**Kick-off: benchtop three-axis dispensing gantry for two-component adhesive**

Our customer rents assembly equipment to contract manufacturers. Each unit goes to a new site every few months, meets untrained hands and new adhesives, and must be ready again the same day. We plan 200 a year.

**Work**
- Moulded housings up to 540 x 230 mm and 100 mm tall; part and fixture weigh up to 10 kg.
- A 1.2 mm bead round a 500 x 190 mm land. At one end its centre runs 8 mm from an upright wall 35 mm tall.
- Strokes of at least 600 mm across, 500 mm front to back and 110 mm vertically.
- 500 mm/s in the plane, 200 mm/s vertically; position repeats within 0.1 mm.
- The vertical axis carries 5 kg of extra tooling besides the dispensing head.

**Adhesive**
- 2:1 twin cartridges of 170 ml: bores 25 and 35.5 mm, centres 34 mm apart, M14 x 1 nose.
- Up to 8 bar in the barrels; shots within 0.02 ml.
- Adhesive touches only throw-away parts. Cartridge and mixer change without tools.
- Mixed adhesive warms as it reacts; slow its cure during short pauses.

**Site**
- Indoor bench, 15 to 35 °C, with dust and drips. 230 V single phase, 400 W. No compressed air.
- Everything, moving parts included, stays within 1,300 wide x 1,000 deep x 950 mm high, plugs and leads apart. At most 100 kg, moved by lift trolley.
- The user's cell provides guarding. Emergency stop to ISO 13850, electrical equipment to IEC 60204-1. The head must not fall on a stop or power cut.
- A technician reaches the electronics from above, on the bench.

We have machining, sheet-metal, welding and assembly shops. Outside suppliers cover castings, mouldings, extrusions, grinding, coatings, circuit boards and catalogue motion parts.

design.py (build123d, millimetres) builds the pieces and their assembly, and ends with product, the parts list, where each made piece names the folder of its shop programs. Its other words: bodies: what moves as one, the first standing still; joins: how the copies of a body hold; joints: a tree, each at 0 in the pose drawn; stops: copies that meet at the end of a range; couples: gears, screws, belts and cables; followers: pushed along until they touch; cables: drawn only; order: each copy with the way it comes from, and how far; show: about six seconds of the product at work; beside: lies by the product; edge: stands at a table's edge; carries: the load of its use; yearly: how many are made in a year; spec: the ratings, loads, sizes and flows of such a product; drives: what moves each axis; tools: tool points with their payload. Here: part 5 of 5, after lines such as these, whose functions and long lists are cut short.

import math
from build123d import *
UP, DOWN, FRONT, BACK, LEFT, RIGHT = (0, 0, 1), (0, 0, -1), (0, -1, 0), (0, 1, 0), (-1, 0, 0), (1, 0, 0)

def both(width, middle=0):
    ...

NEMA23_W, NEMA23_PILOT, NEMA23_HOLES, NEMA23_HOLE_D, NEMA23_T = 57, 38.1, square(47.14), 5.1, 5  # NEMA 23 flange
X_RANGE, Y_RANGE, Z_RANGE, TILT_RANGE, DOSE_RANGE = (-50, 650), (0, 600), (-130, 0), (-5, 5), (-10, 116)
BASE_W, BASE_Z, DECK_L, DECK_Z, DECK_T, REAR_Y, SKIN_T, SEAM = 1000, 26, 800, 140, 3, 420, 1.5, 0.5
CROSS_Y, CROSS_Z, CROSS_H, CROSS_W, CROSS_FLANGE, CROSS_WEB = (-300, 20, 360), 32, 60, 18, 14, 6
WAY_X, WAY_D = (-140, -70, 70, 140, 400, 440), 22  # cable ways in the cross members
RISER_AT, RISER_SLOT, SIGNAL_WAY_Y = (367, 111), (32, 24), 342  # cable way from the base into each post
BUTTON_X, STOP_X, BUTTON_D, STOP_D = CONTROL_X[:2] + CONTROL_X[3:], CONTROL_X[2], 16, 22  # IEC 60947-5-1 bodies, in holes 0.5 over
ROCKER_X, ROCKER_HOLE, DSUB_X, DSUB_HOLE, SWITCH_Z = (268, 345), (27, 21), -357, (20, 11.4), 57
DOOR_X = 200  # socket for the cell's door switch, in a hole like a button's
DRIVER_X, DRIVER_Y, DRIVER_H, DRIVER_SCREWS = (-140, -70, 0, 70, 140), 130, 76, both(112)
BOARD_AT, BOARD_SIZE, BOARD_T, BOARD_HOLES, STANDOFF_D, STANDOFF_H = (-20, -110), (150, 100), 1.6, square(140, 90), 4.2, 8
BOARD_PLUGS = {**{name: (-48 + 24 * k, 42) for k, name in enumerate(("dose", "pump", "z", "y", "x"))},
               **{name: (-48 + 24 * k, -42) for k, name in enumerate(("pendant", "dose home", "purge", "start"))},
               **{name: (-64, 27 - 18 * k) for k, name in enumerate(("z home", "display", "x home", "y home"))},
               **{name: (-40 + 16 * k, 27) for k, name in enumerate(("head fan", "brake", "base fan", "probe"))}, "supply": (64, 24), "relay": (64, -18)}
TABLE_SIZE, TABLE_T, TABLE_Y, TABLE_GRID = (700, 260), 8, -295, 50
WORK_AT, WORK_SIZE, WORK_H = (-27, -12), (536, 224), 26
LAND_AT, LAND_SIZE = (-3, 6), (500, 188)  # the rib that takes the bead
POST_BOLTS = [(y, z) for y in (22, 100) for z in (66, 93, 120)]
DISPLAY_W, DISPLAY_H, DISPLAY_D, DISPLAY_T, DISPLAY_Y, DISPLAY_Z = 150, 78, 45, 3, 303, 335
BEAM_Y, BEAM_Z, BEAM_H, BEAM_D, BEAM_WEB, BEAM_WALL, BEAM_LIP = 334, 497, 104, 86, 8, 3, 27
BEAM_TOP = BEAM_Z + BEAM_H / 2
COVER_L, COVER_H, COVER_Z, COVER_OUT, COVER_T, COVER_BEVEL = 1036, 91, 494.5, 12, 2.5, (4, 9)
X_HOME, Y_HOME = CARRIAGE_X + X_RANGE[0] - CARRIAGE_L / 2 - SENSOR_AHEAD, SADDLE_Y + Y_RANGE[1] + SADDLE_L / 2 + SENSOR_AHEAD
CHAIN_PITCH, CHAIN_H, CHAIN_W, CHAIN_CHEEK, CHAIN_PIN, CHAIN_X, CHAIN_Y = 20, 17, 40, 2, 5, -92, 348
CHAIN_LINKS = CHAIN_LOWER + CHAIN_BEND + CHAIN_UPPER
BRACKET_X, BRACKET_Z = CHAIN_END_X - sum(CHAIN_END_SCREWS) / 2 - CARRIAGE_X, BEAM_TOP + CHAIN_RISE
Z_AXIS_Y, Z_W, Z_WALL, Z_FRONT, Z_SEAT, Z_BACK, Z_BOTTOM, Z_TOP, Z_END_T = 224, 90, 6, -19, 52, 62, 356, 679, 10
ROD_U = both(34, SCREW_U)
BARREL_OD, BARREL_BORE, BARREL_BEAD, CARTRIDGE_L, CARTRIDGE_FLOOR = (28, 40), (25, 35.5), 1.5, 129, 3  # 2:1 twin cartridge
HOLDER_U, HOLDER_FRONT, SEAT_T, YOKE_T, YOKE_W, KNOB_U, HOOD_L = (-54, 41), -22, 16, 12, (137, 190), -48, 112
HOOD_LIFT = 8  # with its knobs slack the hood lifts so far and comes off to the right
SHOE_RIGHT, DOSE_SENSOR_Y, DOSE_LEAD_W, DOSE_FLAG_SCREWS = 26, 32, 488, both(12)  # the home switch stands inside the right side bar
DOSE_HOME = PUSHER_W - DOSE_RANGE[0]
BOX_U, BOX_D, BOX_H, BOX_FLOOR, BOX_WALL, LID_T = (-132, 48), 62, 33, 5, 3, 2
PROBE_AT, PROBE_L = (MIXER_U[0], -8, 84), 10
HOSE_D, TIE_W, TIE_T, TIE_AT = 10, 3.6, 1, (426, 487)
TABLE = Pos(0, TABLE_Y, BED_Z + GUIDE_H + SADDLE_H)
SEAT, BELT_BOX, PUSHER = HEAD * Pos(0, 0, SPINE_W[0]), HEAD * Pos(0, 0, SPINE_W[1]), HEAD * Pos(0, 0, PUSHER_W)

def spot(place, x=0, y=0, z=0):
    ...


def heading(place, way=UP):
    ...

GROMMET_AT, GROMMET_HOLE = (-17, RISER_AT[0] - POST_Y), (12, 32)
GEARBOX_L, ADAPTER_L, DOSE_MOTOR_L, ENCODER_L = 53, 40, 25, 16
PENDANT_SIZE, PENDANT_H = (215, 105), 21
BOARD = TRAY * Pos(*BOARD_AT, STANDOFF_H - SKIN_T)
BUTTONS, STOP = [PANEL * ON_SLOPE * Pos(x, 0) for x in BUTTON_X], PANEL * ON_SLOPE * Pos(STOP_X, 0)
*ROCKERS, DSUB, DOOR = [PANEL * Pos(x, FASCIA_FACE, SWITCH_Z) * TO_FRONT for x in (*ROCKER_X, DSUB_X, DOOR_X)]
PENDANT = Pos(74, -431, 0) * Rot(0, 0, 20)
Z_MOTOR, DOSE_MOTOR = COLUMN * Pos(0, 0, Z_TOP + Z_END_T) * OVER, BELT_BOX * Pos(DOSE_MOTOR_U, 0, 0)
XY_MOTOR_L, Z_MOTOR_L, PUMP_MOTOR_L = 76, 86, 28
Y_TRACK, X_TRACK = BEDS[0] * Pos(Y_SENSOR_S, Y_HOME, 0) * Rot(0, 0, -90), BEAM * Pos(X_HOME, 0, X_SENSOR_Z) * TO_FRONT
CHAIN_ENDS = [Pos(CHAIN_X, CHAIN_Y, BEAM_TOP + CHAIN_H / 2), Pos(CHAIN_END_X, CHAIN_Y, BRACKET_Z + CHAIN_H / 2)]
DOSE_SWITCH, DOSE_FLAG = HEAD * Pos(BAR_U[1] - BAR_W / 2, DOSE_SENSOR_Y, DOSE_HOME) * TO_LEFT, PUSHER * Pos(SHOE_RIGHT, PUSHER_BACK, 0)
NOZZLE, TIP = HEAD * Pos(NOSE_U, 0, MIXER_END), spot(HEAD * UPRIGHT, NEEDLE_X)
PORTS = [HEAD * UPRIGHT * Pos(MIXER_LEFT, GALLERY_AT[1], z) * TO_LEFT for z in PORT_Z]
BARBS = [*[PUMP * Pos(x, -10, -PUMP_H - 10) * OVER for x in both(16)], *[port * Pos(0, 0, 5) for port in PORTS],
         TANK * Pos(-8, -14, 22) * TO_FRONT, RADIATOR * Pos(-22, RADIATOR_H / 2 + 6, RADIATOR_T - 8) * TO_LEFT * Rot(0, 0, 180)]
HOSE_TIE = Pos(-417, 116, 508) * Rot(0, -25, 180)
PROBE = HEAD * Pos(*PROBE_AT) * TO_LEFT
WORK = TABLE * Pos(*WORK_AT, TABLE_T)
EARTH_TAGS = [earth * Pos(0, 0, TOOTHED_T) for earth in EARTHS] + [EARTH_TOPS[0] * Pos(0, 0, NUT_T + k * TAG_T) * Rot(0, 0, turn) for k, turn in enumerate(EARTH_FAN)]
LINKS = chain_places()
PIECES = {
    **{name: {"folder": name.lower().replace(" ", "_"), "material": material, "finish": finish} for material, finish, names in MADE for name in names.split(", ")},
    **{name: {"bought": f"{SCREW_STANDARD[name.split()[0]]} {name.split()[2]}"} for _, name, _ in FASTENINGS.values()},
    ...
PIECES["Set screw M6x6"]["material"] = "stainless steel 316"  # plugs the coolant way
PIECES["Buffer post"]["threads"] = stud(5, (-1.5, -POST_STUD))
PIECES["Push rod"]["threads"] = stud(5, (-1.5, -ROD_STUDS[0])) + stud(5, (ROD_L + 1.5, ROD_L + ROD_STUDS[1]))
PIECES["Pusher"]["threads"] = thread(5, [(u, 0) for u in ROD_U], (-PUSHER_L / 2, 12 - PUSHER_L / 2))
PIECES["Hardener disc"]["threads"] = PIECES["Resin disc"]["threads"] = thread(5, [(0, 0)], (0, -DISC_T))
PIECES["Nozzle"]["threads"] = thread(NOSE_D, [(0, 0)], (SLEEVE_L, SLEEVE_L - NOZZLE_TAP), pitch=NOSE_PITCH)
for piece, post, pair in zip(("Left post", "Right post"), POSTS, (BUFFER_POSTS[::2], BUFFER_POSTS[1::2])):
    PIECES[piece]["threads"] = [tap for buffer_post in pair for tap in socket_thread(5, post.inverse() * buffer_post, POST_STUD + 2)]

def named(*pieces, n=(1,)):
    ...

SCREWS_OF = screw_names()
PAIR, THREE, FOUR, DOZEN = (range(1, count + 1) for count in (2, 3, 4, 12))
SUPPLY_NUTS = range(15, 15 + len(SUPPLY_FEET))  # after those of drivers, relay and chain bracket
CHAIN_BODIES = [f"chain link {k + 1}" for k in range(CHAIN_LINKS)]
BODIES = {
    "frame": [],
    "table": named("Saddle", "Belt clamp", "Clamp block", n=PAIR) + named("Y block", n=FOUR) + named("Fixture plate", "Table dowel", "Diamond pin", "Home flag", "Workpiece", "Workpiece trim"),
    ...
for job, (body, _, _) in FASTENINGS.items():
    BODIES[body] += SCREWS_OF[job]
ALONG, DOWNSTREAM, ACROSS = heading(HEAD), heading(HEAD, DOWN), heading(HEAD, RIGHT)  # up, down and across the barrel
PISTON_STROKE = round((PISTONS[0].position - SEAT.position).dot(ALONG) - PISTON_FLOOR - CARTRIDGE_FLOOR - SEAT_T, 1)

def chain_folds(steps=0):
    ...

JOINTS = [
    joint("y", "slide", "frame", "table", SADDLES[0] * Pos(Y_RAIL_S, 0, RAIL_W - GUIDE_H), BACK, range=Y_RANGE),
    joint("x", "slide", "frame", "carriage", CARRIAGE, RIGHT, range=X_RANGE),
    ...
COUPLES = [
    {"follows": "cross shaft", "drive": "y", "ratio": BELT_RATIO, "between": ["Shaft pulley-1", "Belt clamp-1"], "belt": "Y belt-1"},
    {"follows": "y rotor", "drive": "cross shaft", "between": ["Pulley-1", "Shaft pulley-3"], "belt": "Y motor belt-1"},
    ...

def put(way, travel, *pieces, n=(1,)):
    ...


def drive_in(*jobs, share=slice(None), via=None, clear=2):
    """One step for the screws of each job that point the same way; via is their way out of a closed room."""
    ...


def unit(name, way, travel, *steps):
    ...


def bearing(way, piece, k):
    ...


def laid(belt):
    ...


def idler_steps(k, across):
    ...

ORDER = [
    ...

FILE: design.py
    put(UP, 40, "Belt clamp", n=PAIR), laid("Y belt-1"), laid("Y belt-2"), put(UP, 30, "Clamp block", n=PAIR), *drive_in("y clamps"),  # in the open beds
    *unit("saddle", UP, 80, {"put": ["Saddle-1"]}, put(BACK, 20, "Home flag"), *drive_in("y flag")), put(UP, 80, "Saddle-2"), *drive_in("saddles", "clamp blocks"),
    *unit("left side", LEFT, 50, {"put": ["Left side-1"]}, put(LEFT, 12, "Post dowel", n=PAIR)),
    *unit("right side", RIGHT, 50, {"put": ["Right side-1"]}, put(RIGHT, 12, "Post dowel", n=(3, 4))), *drive_in("sides"),
    *unit("left post", LEFT, 40, {"put": ["Left post-1"]}, put(RIGHT, 15, "Cable bush", n=(3, 4))), *drive_in("posts", share=slice(len(POST_BOLTS)), via=(0, 0, 120)),
    *unit("beam", RIGHT, 40,
          {"put": ["X beam-1"]}, put(FRONT, 50, "X rail", n=PAIR), *drive_in("x rails"), put(LEFT, 300, "X block", n=FOUR), put(LEFT, 12, "Dowel", n=PAIR), put(RIGHT, 12, "Dowel", n=(3, 4)),
          *unit("x drive", BACK, 130, {"put": ["Axis motor-2", "Axis rotor-2"]}, put(FRONT, 35, "Pulley-2"), *drive_in("x motor pulley")), *drive_in("x motor", clear=XY_MOTOR_L),
          put(BACK, 10, "Motor lid"), put(FRONT, 40, "Cable bush"), *drive_in("motor lid")),
    *unit("tube", FRONT, 60, {"put": ["Cross tube-1"]}, put(LEFT, 30, "Tube plug-1"), put(RIGHT, 30, "Tube plug-2")),
    *unit("right post", RIGHT, 40, {"put": ["Right post-1"]}, put(LEFT, 15, "Cable bush-5")), *drive_in("posts", share=slice(len(POST_BOLTS), None), via=(0, 0, 120)), *drive_in("beam"),
    put(RIGHT, 50, "Riser grommet-1", "Cable bush-2"), put(LEFT, 50, "Riser grommet-2"),
    put(FRONT, 40, "Home switch-2"), *drive_in("x switch"), put(RIGHT, 10, "Buffer post", n=(1, 3)), put(LEFT, 10, "Buffer post", n=(2, 4)),
    # The X belt is led through its fork and closed in its anchor on the bench; the slack loop then hangs over the motor's pulley
    *unit("x belt", FRONT, 60, *idler_steps(3, FRONT), put(UP, 20, "Belt anchor"), laid("X belt-1"), put(UP, 10, "Belt cap"), *drive_in("x clamp")),
    put(FRONT, 40, "Nut M4", n=(6, 7)), *drive_in("x tensioner"),
    *unit("carriage", FRONT, 70, {"put": ["X carriage-1"]}, put(LEFT, 20, "Home flag-2", "Buffer-5", "Buffer-7"), *drive_in("x flag"), put(RIGHT, 10, "Buffer-6", "Buffer-8"), put(FRONT, 12, "Dowel", n=(5, 6))),
    *drive_in("carriage", "anchor"),
    put(RIGHT, 20, "Display case"), *drive_in("display case"), put(FRONT, 60, "Display", "Display screen"), *drive_in("display"),
    *unit("z housing", FRONT, 140,
          {"put": ["Z housing-1"]}, put(FRONT, 90, "Z rail", "Home switch-3"), *drive_in("z rail", "z switch"), put(UP, 200, "Z block", n=PAIR),
          put(DOWN, 12, "Dowel", n=(7, 8)), put(UP, 12, "Dowel", n=(9, 10)),
          *unit("screw support", FRONT, 90, {"put": ["Screw support-1"]}, bearing(UP, "Thrust bearing", 1), bearing(UP, "Thrust bearing", 2),
                put(UP, 10, "Bearing shim"), put(UP, 10, "Bearing retainer"), *drive_in("retainer"), put(DOWN, 10, "Buffer-10")),
          *drive_in("screw support"),
          *unit("chain bracket", BACK, 20, {"put": ["Chain bracket-1"]}, put(DOWN, 5, "Clinch nut M4", n=(13, 14))), *drive_in("chain bracket")), *drive_in("z housing"),
    *unit("z slide", FRONT, 90, {"put": ["Z slide-1"]}, put(UP, 20, "Home flag-3"), *drive_in("z flag")), *drive_in("z slide"),
    {"put": named("Z ball screw", "Z ball nut"), "path": [(0, 0, -130), (0, -60, 0)]}, *drive_in("z nut"), put(UP, 40, "Locknut"),
    *unit("z foot", DOWN, 30, {"put": ["Z foot-1"]}, bearing(UP, "End bearing", 1), put(UP, 10, "Buffer-9")), *drive_in("z foot", "z foot walls"),
    put(UP, 40, "Z coupling"),
    put(UP, 20, "Z motor plate"), *drive_in("z top", "z top walls"), put(UP, 30, "Z motor", "Z rotor", "Z brake"), *drive_in("z motor", clear=Z_MOTOR_L),
    put(FRONT, 20, "Z cover"), *drive_in("z cover", "z key way"),
    *unit("head plate", FRONT, 40,
          {"put": ["Head plate-1"]}, put(FRONT, 20, "Tilt pin"),
          *unit("pump", FRONT, 20, {"put": named("Pump motor", "Pump rotor")}, put(DOWN, 20, "Pump coupling"), put(DOWN, 40, "Pump mount"), *drive_in("pump motor"),
                put(DOWN, 25, "Pump head", "Pump shaft", "Pump ports"), *drive_in("pump head")),
          put(FRONT, 30, "Radiator", "Tank"), *drive_in("pump mount", "radiator"), put(FRONT, 20, "Fan-2", "Impeller-2"), put(FRONT, 10, "Fan guard"), *drive_in("head fan")),
    *drive_in("head plate", "head plate low"),
    *unit("dosing head", FRONT, 100,
          {"put": ["Head spine-1"]}, put(FRONT, 20, "Dose rail", "Side bar-1"),
          *unit("side bar", FRONT, 20, {"put": ["Side bar-2"]}, put(ACROSS, 12, "Cable bush-6"), *drive_in("dose switch"), put(-ACROSS, 20, "Home switch-4"), put(-ACROSS, 20, "Nut M3", n=PAIR)),
          *drive_in("dose rail", "side bars"), put(ALONG, 110, "Dose block"),
          *unit("shoe", FRONT, 30, {"put": ["Pusher shoe-1"]}, put(ACROSS, 10, "Dose flag"), *drive_in("dose flag")), *drive_in("shoe"), put(FRONT, 20, "Pusher"), *drive_in("pusher"),
          *unit("guide bar", FRONT, 70, {"put": ["Guide bar-1"]}, bearing(ALONG, "End bearing", 2), put(ALONG, 10, "Stop spacer"), put(ALONG, 10, "Buffer-12")),
          put(ALONG, 260, "Dose ball screw", "Dose ball nut"), *drive_in("dose nut"), put(DOWNSTREAM, 350, "Push rod", n=PAIR), put(DOWNSTREAM, 15, "Hardener disc", "Resin disc"),
          put(DOWNSTREAM, 10, "Hardener disc ring", "Resin disc ring"),
          *unit("thrust block", ALONG, 70, {"put": ["Thrust block-1"]}, bearing(ALONG, "Thrust bearing", 3), bearing(ALONG, "Thrust bearing", 4), put(DOWNSTREAM, 10, "Buffer-11")),
          *unit("mixer", FRONT, 70, {"put": ["Mixing block-1"]}, *drive_in("gallery"), put(LEFT, 10, "Hose barb", n=PAIR),
                put(heading(PROBE), 10, "Probe"), put(ALONG, 20, "Cartridge seat"), *drive_in("mixing block")),
          put(FRONT, 70, "Cartridge yoke", n=PAIR), *drive_in("spine"), put(ALONG, 35, "Locknut-2", "Bearing shim-2"), put(ALONG, 40, "Belt box"), *drive_in("belt box"),
          put(DOWNSTREAM, 40, "Dose gearbox", "Dose output", "Dose rotor", "Dose motor", "Dose encoder"), put(ALONG, 35, "Pulley-3", "Dose pulley"), *drive_in("dose motor pulley", "dose screw pulley", clear=BOX_D / 2),
          laid("Dose belt-1"), *drive_in("dose motor"), put(ALONG, 10, "Belt box lid"), *drive_in("belt box lid")),
    put(FRONT, 70, "Tilt washer", n=PAIR), *drive_in("tilt"),
    {"group": "cartridge", "steps": [{"put": named("Cartridge", "Hardener piston", "Resin piston")}, put(DOWNSTREAM, 10, "Nose seal")]},
    {**put(FRONT, 70, "@cartridge"), "aside": {copy: ALONG * -DOSE_RANGE[0] for copy in BODIES["pusher"]}},  # with the pusher run back; from here to the hood, all by hand
    put(DOWNSTREAM, 85, "Static mixer"), put(DOWNSTREAM, 92, "Nozzle"), put(DOWNSTREAM, 12, "Needle"), put(FRONT, 20, "Star knob", "Wing knob"),
    {"group": "hood", "steps": [{"put": ["Hood-1"]}, put(FRONT, 10, "Clamp plate")]}, {"put": ["@hood"], "path": [ALONG * HOOD_LIFT, ACROSS * 28, (0, -70, 0)]},
    *[{"put": [copy], "in_place": "tied"} for copy in named("Motor tie", "Gearbox tie", "Hose tie")],
    *[put(heading(place), 14, f"Hose clip-{k}") for k, place in enumerate(BARBS, 1)],
    put(FRONT, 20, "Cover foot-1"), put(RIGHT, COVER_L + 20, "X cover"), put(RIGHT, 30, "Cover foot-2"), *drive_in("cover feet", "x cover"),
    put(UP, 10, "Left post cap", "Right post cap"), *drive_in("post caps"), put(UP, 10, "Grommet"),
    put(UP, 20, "Chain foot", "Chain head"), *drive_in("chain foot", "chain head"),
    *[{"put": [f"Chain link-{k + 1}"], "in_place": "opened"} for k in range(CHAIN_LINKS)],
    put(UP, 30, "Cover strip", n=PAIR), *drive_in("strips"), put(BACK, DECK_L + 50, "Left front side deck", "Right front side deck"),
    *drive_in("front side decks", clear=40), put(BACK, 10, "Side deck seal", n=PAIR),
    *unit("rear panel", BACK, 60, {"put": ["Rear panel-1"]}, put(FRONT, 5, "Clinch nut M3", n=PAIR), put(FRONT, 40, "Fan", "Impeller"), put(BACK, 45, "Mains inlet"),
          *drive_in("base fan", "inlet"), put(FRONT, 15, "Fan nut", n=FOUR),
          put(BACK, 20, "Earth stud-2"), *[put(FRONT, 20, copy) for copy in named("Toothed washer", "Earth tag", "Nut M4", n=[2])]), *drive_in("rear panel"),
    *unit("fascia", FRONT, 60,
          {"put": ["Fascia-1"]}, put(BACK, 50, "Toothed washer-4"), put(BACK, 50, "Earth tag-4"), *drive_in("fascia earth"),
          put(heading(STOP), 35, "Push button-1", "Push button-2", "Start button"), put(heading(STOP, DOWN), 28, "Button nut", n=THREE),
          put(heading(STOP), 45, "Stop switch", "Stop mushroom"), put(heading(STOP, DOWN), 38, "Stop nut"),
          put(FRONT, 30, "Rocker switch-1", "Green rocker"), put(FRONT, 30, "Rocker switch-2", "Red rocker"), put(FRONT, 30, "Door socket"), put(BACK, 30, "Button nut-4"), put(FRONT, 20, "Pendant socket"), put(FRONT, 10, "Jack screw", n=PAIR)),
    put(LEFT, 10, "Fascia cap-1"), put(RIGHT, 10, "Fascia cap-2"), *drive_in("fascia"),
    put(UP, 30, "Fixture plate"), *drive_in("fixture plate"), put(UP, 20, "Table dowel", "Diamond pin"),
    *[{"put": [copy], "path": [(0, 0, 100), (0, -DECK_L, 0)]} for copy in named("Middle deck", "Left rear side deck", "Right rear side deck")],
    *drive_in("middle deck", "rear side decks", clear=40), put(UP, 30, "Workpiece", "Workpiece trim"),
    put(FRONT, 20, "Pendant plug"), put(FRONT, 150, "Pendant", "Pendant keys", "Pendant screen"),
]


# ---- Cables and hoses
def run(body, d, *corners):
    """A cable's way through these corners, each rounded to a little over three diameters."""
    corners = [Vector(c) for c in corners]
    ways = [(b - a).normalized() for a, b in zip(corners, corners[1:])]
    points = [[body, corners[0], ways[0]]]
    for corner, before, after in zip(corners[1:], ways, ways[1:]):
        reach = 3.3 * d * math.tan(math.radians(before.get_angle(after)) / 2)
        points += [[body, corner - before * reach, before], [body, corner + after * reach, after]]
    return points + [[body, corners[-1], ways[-1]]]


def cable(d, *through, finish="black rubber"):
    return {"d": d, "finish": finish, "through": list(through)}


def wire(d, *corners, finish="black rubber"):
    return cable(d, *run("frame", d, *corners), finish=finish)


def hose(*points):
    return cable(HOSE_D, *[["slide", *point] if len(point) == 2 else point for point in points], finish="#dcdccf plastic")


def from_board(plug, level):
    """Up from one of the board's plugs."""
    foot = spot(BOARD, *BOARD_PLUGS[plug], BOARD_T)
    return foot, (foot.X, foot.Y, level)


def to_head(d, lane, level, *start, tier=0):
    """From the tray up the left post, along the beam and through the chain; lane and tier are its place in the bundle."""
    y, x, level, riser, beam = RISER_AT[0] + lane, GROMMET_AT[0] - BASE_W / 2 - tier, level - tier, RISER_AT[1] - 3 - tier, BEAM_TOP + 4 + tier
    bridge = run("frame", d, *start, (-175, 305 + lane, level), (-330, 305 + lane, level), (-400, y, riser), (x, y, riser), (x, y, 588 + 2 * tier),
                 (-462, y, beam), (-380, CHAIN_Y + lane, beam), spot(CHAIN_ENDS[0], -60, lane, tier), spot(CHAIN_ENDS[0], -10, lane, tier))
    return bridge + [[body, spot(link, CHAIN_PITCH / 2, lane, tier), heading(link, RIGHT)] for body, link in zip(CHAIN_BODIES, LINKS)]


def off_chain(d, lane, reach, *corners, tier=0):
    return run("carriage", d, spot(CHAIN_ENDS[1], -10, lane, -tier), spot(CHAIN_ENDS[1], -reach, lane, -tier), *corners)


def on_barb(k, way, body="slide"):
    """A hose's end over one of the barbs: it leaves by UP and arrives by DOWN."""
    return [[body, spot(BARBS[k], 0, 0, z), heading(BARBS[k], way)] for z in (1, 10)[::way[2]]]


PLUG_Z, SIGNAL_Y, PHASE_Y, CHAIN_TOP = CROSS_Z + DRIVER_H + 6, DRIVER_Y - 45, DRIVER_Y + 45, BRACKET_Z + CHAIN_H / 2
LANE = {"dose": -11.4, "pump": -5.1, "probe": -0.2, "z home": 3.1, "fan": 6.4, "z": 11.3}
TIER, LOOP_Z = 3.2, CHAIN_TOP - Z_RANGE[0] / 2  # the leads swing as far above the chain's end as below it
EARTH_GREEN, TAG_ENDS, TAG_BENDS = "#7fb52a rubber", *[[spot(tag, x, 0, 2.25) for tag in EARTH_TAGS] for x in (16, 27)]
DOSE_SOCKET = spot(DOSE_MOTOR, -NEMA23_W / 2 - 4.5, 0, -GEARBOX_L - ADAPTER_L - DOSE_MOTOR_L - ENCODER_L)
ENCODER_LEAD = DOSE_MOTOR * Pos(-NEMA23_W / 2 - 1.5, 0, 0)
# 230 V, 2 A: fused inlet, red rocker, logic supply, and on through the safety relay to the motor supply.
# Earth: the inlet's wire has the first nut of the tray's stud to itself; above it leave the wires to rear panel, fascia, frame and the earth terminals of both supplies. The first tag at each earth point lies on a toothed washer on bare metal.
# 48 V, 7.3 A: motor supply to the five drivers (dose 2 A, pump 1 A, Z, Y and X 3 A a phase); no contact switches it.
# 24 V, 2.2 A: logic supply to the board, which feeds relay, brake, fans, four home switches and display, and makes 5 V for itself, the pendant and the probe.
# Stop circuit: the relay's two channels each run through one contact of the mushroom stop, one pole of the green rocker and, by the door socket, one contact of the cell's door switch. It comes in only on the reset button,
# and each of its paths has two contacts in series: one path feeds the motor supply, the other the Z brake and the drivers' alarm chain.
# The alarm outputs lie in series and conduct while their drivers have power and no fault; if one opens, the board lets the brake fall in, whatever the controller does.
# Each driver has a lead from the board (step, direction, enable, alarm) and one to its motor. The encoder's lead goes to the dose driver; the Z lead holds the brake's pair.
CABLES = [
    wire(6, (410, 384, 112), (410, 340, 112), (440, 290, 67), (440, -340, 67), (351, -385, 57), (351, -435, 57)),  # inlet to red rocker
    wire(6, (339, -435, 57), (339, -375, 57), (400, -335, 66), (400, -67, 73.5), (400, -67, 49.5)),  # red rocker to logic supply
    wire(5, (390, -60.5, 44), (390, -15, 44), (160, -15, 44), (160, -85, 44)),  # on to the relay
    wire(5, (140, -85, 62), (140, 48, 62), (400, 48, 44), (400, 92.5, 44)),  # relay to motor supply
    wire(3, (390, 394, 98), (390, 394, TAG_ENDS[0].Z), TAG_ENDS[0], finish=EARTH_GREEN),
    *[wire(3, TAG_ENDS[start], TAG_BENDS[start], (TAG_BENDS[start].X, TAG_BENDS[start].Y, 97), *way, TAG_ENDS[end], finish=EARTH_GREEN) for start, end, way in (
        (4, 1, []), (5, 3, [(323, 310, 97), (323, 62, 60), (443, 62, 58), (443, -400, 58), (443, -439, 34)]), (6, 2, [(332, 360, 95)]))],
    *[wire(3, TAG_ENDS[start], TAG_BENDS[start], (TAG_BENDS[start].X, TAG_BENDS[start].Y, 96), *way, finish=EARTH_GREEN) for start, way in (
        (7, [(386, 366, 96), (386, 340, 96), (386, 99, 73.5), (386, 99, 49.5)]),  # motor supply
        (8, [(400, 366, 96), (400, 340, 96), (400, 62, 62), (400, 0, 62), (380, -40, 62), (380, -67, 62), (380, -67, 49.5)]))],  # logic supply
    wire(5, (360, 92.5, 44), (360, 70, 44), (185, 70, 44), (185, 70, PLUG_Z), (185, DRIVER_Y, PLUG_Z), (DRIVER_X[4] + 7, DRIVER_Y, PLUG_Z), finish="red rubber"),  # 48 V to the drivers
    *[wire(5, (a + 7, DRIVER_Y, PLUG_Z), (b - 7, DRIVER_Y, PLUG_Z), finish="red rubber") for a, b in zip(DRIVER_X, DRIVER_X[1:])],
    wire(4, *from_board("supply", 86), (110, -30, 70), (350, -30, 44), (350, -60.5, 44), finish="red rubber"),
    *[wire(4, *from_board(axis, PLUG_Z), (x, 50, PLUG_Z), (x, SIGNAL_Y, PLUG_Z), finish="grey rubber") for axis, x in zip(("dose", "pump", "z", "y", "x"), DRIVER_X)],
    wire(4, *from_board("relay", 70), (133, -110, 70)),
    wire(4, (136, -135, 62), (136, -345, 62), (STOP_X, -345, 80), spot(STOP, -4, 0, -60), spot(STOP, -4, 0, -38)),  # both channels from the relay
    wire(3, spot(STOP, 4, -5, -38), spot(STOP, 4, -5, -52), (274, -405, 62), (274, -435, 57)),  # mushroom stop to green rocker
    wire(3, (262, -435, 57), (262, -400, 50), (DOOR_X + 3, -400, 50), (DOOR_X + 3, -435, 57)),  # on to the door socket
    wire(3, (DOOR_X - 3, -435, 57), (DOOR_X - 3, -330, 50), (144, -330, 62), (144, -135, 62)),  # and back to the relay
    wire(3, (140, -135, 57), (140, -385, 57), (BUTTON_X[0] - 25, -385, 66), spot(BUTTONS[0], 0, 0, -52), spot(BUTTONS[0], 0, 0, -28)),  # reset button
    *[wire(3, *from_board(name, 66 + 4 * k), (66 + 4 * k, -270, 62), (66 + 4 * k, -385 + 6 * k, 62), (x - 25, -385 + 6 * k, 70 + 4 * k), spot(button, 0, 0, -52), spot(button, 0, 0, -28))
      for k, (name, x, button) in enumerate(zip(("purge", "start"), BUTTON_X[1:], BUTTONS[1:]), 1)],
    wire(5, *from_board("pendant", 75), (-140, -260, 62), (-140, -370, 62), (DSUB_X, -370, SWITCH_Z), spot(DSUB, 0, 0, -10), finish="grey rubber"),
    cable(6, ["frame", spot(DSUB, 0, 0, 50.5), FRONT], ["frame", (-352, -535, 15), DOWN], ["frame", (-230, -530, -110), RIGHT], ["frame", (-88, -512, -30), (0.3, 0.1, 1)],
          ["frame", spot(PENDANT, -PENDANT_SIZE[0] / 2, 0, 10), heading(PENDANT, RIGHT)]),  # pendant lead, over the bench's edge
    wire(3, *from_board("base fan", 128), (-105, 40, 128), (-105, 380, 128), (-105, 402, 133), (-105, 408, 124)),
    wire(3, *from_board("y home", 122), (-185, 0, 108), (-185, Y_HOME, 108), spot(Y_TRACK, 0, 5.5, 8), finish="grey rubber"),
    wire(6, (DRIVER_X[3], PHASE_Y, PLUG_Z), (DRIVER_X[3], 205, PLUG_Z), (-73.5, 235, 96.5), (-73.5, 267.5, 96.5)),  # Y motor
    wire(6, (DRIVER_X[4], PHASE_Y, PLUG_Z), (DRIVER_X[4], 215, PLUG_Z), (170, 325, 80), (440, 325, 86), (465, 376, 108), (520.5, 376, 108), (520.5, 376, 537),
         (390, 376, 537), (390, 410.5, BEAM_Z), (430.5, 410.5, BEAM_Z)),  # X motor
    wire(3, *from_board("x home", 80), (-143, -20, 60), (-143, 45, 60), (-185, 70, 60), (-185, 270, 60), (-420, 270, 60), (-460, 340, 111), (-520, 340, 111), (-520, 340, 470),
         (-520, 350, BEAM_Z), (-480, 350, BEAM_Z), (X_HOME, 372, 528), (X_HOME, 324, 529), (X_HOME, 324, 519), finish="grey rubber"),
    wire(3, *from_board("display", 86), (-137, -20, 65), (-137, 45, 65), (-178, 70, 65), (-178, 278, 65), (-415, 278, 65), (-455, 344, 111), (-514, 344, 111), (-514, 342, 280),
         (-455, 342, 280), (-455, 375, 280), (-455, 375, DISPLAY_Z), (-455, 346.5, DISPLAY_Z), finish="grey rubber"),
    cable(6, *to_head(6, LANE["z"], 80, (DRIVER_X[2], PHASE_Y, PLUG_Z), (DRIVER_X[2], 225, PLUG_Z), (-110, 275, PLUG_Z)),
          *off_chain(6, LANE["z"], 112, (-364, 325, 680), (-333, 290, 702), (-332, Z_AXIS_Y, 702), (-332, Z_AXIS_Y, 763))),
    wire(3, *from_board("brake", 104), (-30, 40, 104), (-30, PHASE_Y - 5, PLUG_Z), (DRIVER_X[2] - 7, PHASE_Y - 5, PLUG_Z)),  # into the Z lead
    cable(3, *run("carriage", 3, (-332, Z_AXIS_Y, 772), (-340, Z_AXIS_Y, 799), (-326, Z_AXIS_Y, 799))),  # and out of it to the brake
    cable(3, *to_head(3, LANE["probe"], 80, *from_board("probe", 100), (-100, 40, 100), (-100, 250, 100)),
          *off_chain(3, LANE["probe"], 70, (-322, 292, CHAIN_TOP + 6), (-247, 292, CHAIN_TOP + 6), (-247, 268, CHAIN_TOP + 6)),
          ["slide", (-248, 222, LOOP_Z), FRONT], ["slide", (-260, 185, 640), DOWN], ["slide", (-270, 178, 570), DOWN], ["slide", (-288, 170, 515), (-0.6, 0, -1)],
          ["slide", (-352, 146, 442), (-0.7, -0.3, -1)], ["head", spot(PROBE, 0, 0, PROBE_L), heading(PROBE, DOWN)]),
    cable(3, *to_head(3, LANE["z home"], 80, *from_board("z home", 105), (-110, 40, 105), (-110, 240, 100)),
          *off_chain(3, LANE["z home"], 80, (-332, 262, CHAIN_TOP), (-271.5, 264, CHAIN_TOP), (-271.5, 264, 639.5)), finish="grey rubber"),
    cable(3, *to_head(3, LANE["fan"], 80, *from_board("head fan", 110), (-105, 40, 110), (-105, 245, 100)), *off_chain(3, LANE["fan"], 96, (-351, 272, CHAIN_TOP), (-351, 272, 495)),
          ["slide", (-374, 209, 495 - Z_RANGE[0] / 2), UP], ["slide", (-385, 196, 590), (-0.2, -1, 0)], ["slide", (-388, 152, 572), DOWN]),
    cable(6, *to_head(6, LANE["dose"], 80, (DRIVER_X[0], PHASE_Y, PLUG_Z), (DRIVER_X[0], 225, PLUG_Z)), *off_chain(6, LANE["dose"], 56, (-308, 297, CHAIN_TOP), (-260, 297, CHAIN_TOP)),
          ["slide", (-232, 221, LOOP_Z), (-0.6, -1, 0)], ["head", DOSE_SOCKET + DOWNSTREAM * 20 + (0, 20, 0), FRONT], ["head", DOSE_SOCKET, ALONG]),
    cable(6, *to_head(6, LANE["pump"], 80, (DRIVER_X[1], PHASE_Y, PLUG_Z), (DRIVER_X[1], 205, PLUG_Z), (-125, 240, PLUG_Z)), *off_chain(6, LANE["pump"], 63, (-315, 291, CHAIN_TOP), (-239, 291, CHAIN_TOP), (-239, 270, CHAIN_TOP)),
          ["slide", (-243, 208, LOOP_Z), FRONT], ["slide", (-240, 178, 675), DOWN], ["slide", (-273, 171, 643.5), LEFT]),

    cable(3, *to_head(3, LANE["probe"], 80, (DRIVER_X[0] - 7, PHASE_Y - 15, PLUG_Z), (-165, PHASE_Y - 15, PLUG_Z), (-165, 240, 90), tier=TIER),
          *off_chain(3, LANE["probe"], 70, (-322, 292, CHAIN_TOP - 6), (-252, 292, CHAIN_TOP - 6), (-252, 268, CHAIN_TOP - 6), tier=TIER),
          ["slide", (-252, 222, LOOP_Z), (0, -1, 0.2)], *run("head", 3, *[spot(ENCODER_LEAD, 0, y, w) for y, w in ((36, -70), (36, -12), (0, -12), (0, -GEARBOX_L - ADAPTER_L))])),  # encoder
    cable(3, *to_head(3, LANE["z home"], 80, *from_board("dose home", 95), (-115, 40, 95), (-115, 240, 92), tier=TIER),
          *off_chain(3, LANE["z home"], 75, (-327, 297, CHAIN_TOP - 6), (-226, 297, CHAIN_TOP - 6), (-226, 274, CHAIN_TOP - 6), tier=TIER), ["slide", (-200, 215, LOOP_Z), (1, -0.5, 0)],
          *run("head", 3, *[spot(DOSE_SWITCH, DOSE_LEAD_W - DOSE_HOME, y, z) for y, z in ((22, 30), (22, -19), (0, -19), (2, 11))], spot(DOSE_SWITCH, 3.5, 4, 11)), finish="grey rubber"),
    # Coolant: pump, mixing block, tank, radiator, pump. Each end has its clip, and the pump's bypass takes the flow if a hose is pinched.
    hose(*on_barb(1, UP), ((-322, 128, 497), (-1, -0.5, -0.7)), ((-385, 106, 479), LEFT), ((-416, 108, 448), DOWN), ((-400, 122, 392), (0.5, 0.2, -1)), *on_barb(2, DOWN, "head")),
    hose(*on_barb(3, UP, "head"), ((-398, 130, 420), (-0.5, 0, 1)), (spot(HOSE_TIE, 0, -HOSE_D / 2), heading(HOSE_TIE)), ((-404, 116, 562), (0.6, 0, 1)), *on_barb(4, DOWN)),
    hose(*on_barb(5, UP), ((-446, 140, 572), (0, -1, -1)), (spot(HOSE_TIE, 0, HOSE_D / 2), heading(HOSE_TIE, DOWN)), ((-385, 114, 490), (1, 0.2, 0)),
         ((-330, 138, 510), (1, 0.7, 0.6)), *on_barb(0, DOWN)),
]


# ---- A bead round the workpiece
LAND, BEAD_D, BEAD_GAP = spot(WORK, *LAND_AT, WORK_H), 1.2, 1
BEAD_X = [round(x / CHAIN_PITCH) for x in both(LAND_SIZE[0], LAND.X - TIP.X)]  # in chain pitches
BEAD_Y, BEAD_Z = both(LAND_SIZE[1], TIP.Y - LAND.Y), LAND.Z + BEAD_GAP - TIP.Z
DOSE_PER_MM = (BEAD_D / math.hypot(*BARREL_BORE)) ** 2  # 0.4 ml a second, about 4 bar at 3 Pa s
PRECHARGE, SUCK_BACK = 0.6, 0.01  # of the pusher: the 0.9 ml by which full barrels swell at 4 bar, and 10 mm of the needle's bore


def traverse(start, end):
    way = 1 if end > start else -1
    return [({"x": k * CHAIN_PITCH, **{body: now - drawn for body, now, before, drawn in zip(CHAIN_BODIES, chain_folds(k), chain_folds(k - way), chain_folds()) if now != before}}, 0.06, CHAIN_PITCH)
            for k in range(start + way, end + way, way)]


def show():
    side = BEAD_Y[1] - BEAD_Y[0]
    approach = [({"y": BEAD_Y[0]}, 0.9, 0), *[(move, seconds, 0) for move, seconds, _ in traverse(0, BEAD_X[0])], ({"z": BEAD_Z}, 0.6, 0), ({}, 0.15, PRECHARGE)]
    path = [*traverse(*BEAD_X), ({"y": BEAD_Y[1]}, 0.6, side), *traverse(*BEAD_X[::-1]), ({"y": BEAD_Y[0]}, 0.6, side)]
    bead = [(move, seconds, DOSE_PER_MM * length) for move, seconds, length in path]
    steps, time, dose = [], 0, 0
    for move, seconds, pushed in approach + bead + [({}, 0.15, -PRECHARGE - SUCK_BACK), ({"z": 0}, 0.6, 0), ({"y": 0}, 0.9, 0)]:
        time, dose = time + seconds, dose + pushed
        turning = {name: 1000 * time for name in ("pump rotor", "base fan", "head fan")}
        steps.append({"move": {**move, "dose": dose, **turning}, "seconds": seconds, "steady": "x" in move or pushed > 0})
    return steps


product = {
    "name": "Benchtop three-axis dispensing gantry",
    "yearly": 200,
    "pieces": PIECES,
    "bodies": BODIES,
    "joins": [
        *[[copy, "Tray-1", "press"] for copy in named("Standoff", n=FOUR) + named("Clinch nut M4", n=[*DOZEN, *SUPPLY_NUTS]) + ["Earth stud-1"]],
        *[[copy, "Chain bracket-1", "press"] for copy in named("Clinch nut M4", n=(13, 14))],
        *[[copy, "Rear panel-1", "press"] for copy in named("Clinch nut M3", n=PAIR) + ["Earth stud-2"]],
        *[[f"Post dowel-{k}", "Left side-1" if k < 3 else "Right side-1", "press"] for k in FOUR],
        *[[f"Dowel-{k}", seat, "press"] for k, seat in enumerate(["X beam-1"] * 4 + ["X carriage-1"] * 2 + ["Z housing-1"] * 4, 1)],
        *[[f"Shaft bearing outer-{k}", seat, "press"] for k, seat in zip(THREE, ("Bearing block-1", "Bearing block-2", "Y motor plate-1"))],
        *[[f"Shaft bearing inner-{k}", "Shaft extension-1" if k == 2 else "Cross shaft-1", "press"] for k in THREE],
        *[[f"Idler axle-{k}", f"{piece}-{k}", "press"] for k in THREE for piece in ("Idler fork", "Idler race")],
        *[[f"Thrust bearing outer-{k}", "Screw support-1" if k < 3 else "Thrust block-1", "press"] for k in FOUR],
        *[[f"Thrust bearing inner-{k}", "Z ball screw-1" if k < 3 else "Dose ball screw-1", "press"] for k in FOUR],
        ["End bearing outer-1", "Z foot-1", "press"], ["End bearing inner-1", "Z ball screw-1", "press"],
        ["End bearing outer-2", "Guide bar-1", "press"], ["End bearing inner-2", "Dose ball screw-1", "press"],
        ["Y coupling-1", "Cross shaft-1", "clamp"], ["Y coupling-1", "Shaft extension-1", "clamp"],
        ["Z coupling-1", "Z ball screw-1", "clamp"], ["Z coupling-1", "Z rotor-1", "clamp"],
        ["Pump coupling-1", "Pump rotor-1", "clamp"], ["Pump coupling-1", "Pump shaft-1", "clamp"],
        *[[copy, "Fixture plate-1", "press"] for copy in named("Table dowel", "Diamond pin")],
        *[[f"Way bush-{k}", f"Cross member-{1 + (k > len(WAY_X))}", "press"] for k in DOZEN],
        *[[f"Cable bush-{k}", wall, "press"] for k, wall in enumerate(named("X beam", "Left side", "Left post", "Left post", "Right post") + ["Side bar-2"], 1)],
        ["Riser grommet-1", "Left side-1", "press"], ["Riser grommet-2", "Right side-1", "press"],
        *[[copy, "Cross tube-1", "glue"] for copy in named("Tube plug", n=PAIR)],
        *[[copy, "Fascia-1", "snap"] for copy in named("Rocker switch", n=PAIR)],
        ["Tilt pin-1", "Head plate-1", "press"], ["Grommet-1", "Left post cap-1", "press"], ["Needle-1", "Static mixer-1", "press"],
        ["Clamp plate-1", "Hood-1", "glue"], ["Motor tie-1", "Dose gearbox-1", "tie"], ["Gearbox tie-1", "Dose gearbox-1", "tie"],
        ["Display screen-1", "Display-1", "glue"], ["Workpiece-1", "Fixture plate-1", "rests"],
        ["Deck seal-1", "Front deck-1", "glue"], ["Side deck seal-1", "Left front side deck-1", "glue"], ["Side deck seal-2", "Right front side deck-1", "glue"],
    ],
    "joints": JOINTS,
    "stops": [{"joint": name, "at": at, "between": pair} for name, ends, pairs in (
        ("y", Y_RANGE, (["Saddle-1", "Buffer-1"], ["Saddle-1", "Buffer-3"])),
        ("x", X_RANGE, (["Buffer-5", "Buffer post-1"], ["Buffer-6", "Buffer post-2"])),
        ("z", Z_RANGE, (["Z slide-1", "Buffer-9"], ["Z slide-1", "Buffer-10"])),
        ("tilt", TILT_RANGE, [["Head spine-1", SCREWS_OF["tilt"][1]]] * 2),
        ("dose", DOSE_RANGE, (["Pusher-1", "Buffer-11"], ["Pusher-1", "Buffer-12"])),
        *[(f"{part.lower()} piston", (0, PISTON_STROKE), [named(f"{part} piston", "Cartridge")] * 2) for part in ("Hardener", "Resin")]) for at, pair in zip(ends, pairs)],
    "couples": COUPLES,
    # Its disc's O-ring takes each piston back with the pusher, as far as the bead at the barrel's mouth
    "followers": [{"joint": f"{part.lower()} piston", "between": named(f"{part} piston", f"{part} disc"), "toward": -1} for part in ("Hardener", "Resin")],
    "drives": [
        {"joint": "y", "by": ["Axis motor-1", "Axis rotor-1"], "rated": 110, "peak": 150, "speed": 500},
        {"joint": "x", "by": ["Axis motor-2", "Axis rotor-2"], "rated": 110, "peak": 160, "speed": 500},
        {"joint": "z", "by": ["Z motor-1", "Z rotor-1"], "rated": 330, "peak": 670, "speed": 200, "brake": True},
        {"joint": "dose", "by": ["Dose motor-1", "Dose rotor-1"], "rated": 1500, "peak": 2000, "speed": 6},  # a blocked mixer stalls it, and its driver trips on the following error
        {"joint": "pump rotor", "by": ["Pump motor-1", "Pump rotor-1"], "rated": 0.08, "peak": 0.11, "speed": 3600},
        {"joint": "base fan", "by": ["Fan-1", "Impeller-1"], "rated": 0.003, "peak": 0.006, "speed": 18000},
        {"joint": "head fan", "by": ["Fan-2", "Impeller-2"], "rated": 0.003, "peak": 0.006, "speed": 18000},
    ],
    "tools": [{"on": "Needle-1", "at": TIP, "payload_kg": 5}, {"on": "Fixture plate-1", "at": spot(TABLE, 0, 0, TABLE_T), "payload_kg": 10}],
    "carries": [{"on": ["Fixture plate-1"], "newtons": 100}],
    "cables": CABLES,
    "order": ORDER,
    "show": show(),
    "beside": named("Pendant", "Pendant keys", "Pendant screen"),
    "edge": [0, -1, 485],
    "spec": {"grams": 76000,
             "volts": 230, "watts": 400,
             "flows": [{"of": "adhesive", "bar": 8, "in": spot(SEAT, ROD_U[1], 0, SEAT_T + 10), "out": TIP + (0, 0, 2), "bore": 1},
                       {"of": "water", "bar": 0.5, "in": spot(PORTS[0], 0, 0, 14), "out": spot(PORTS[1], 0, 0, 14), "bore": 2.5}]},
}
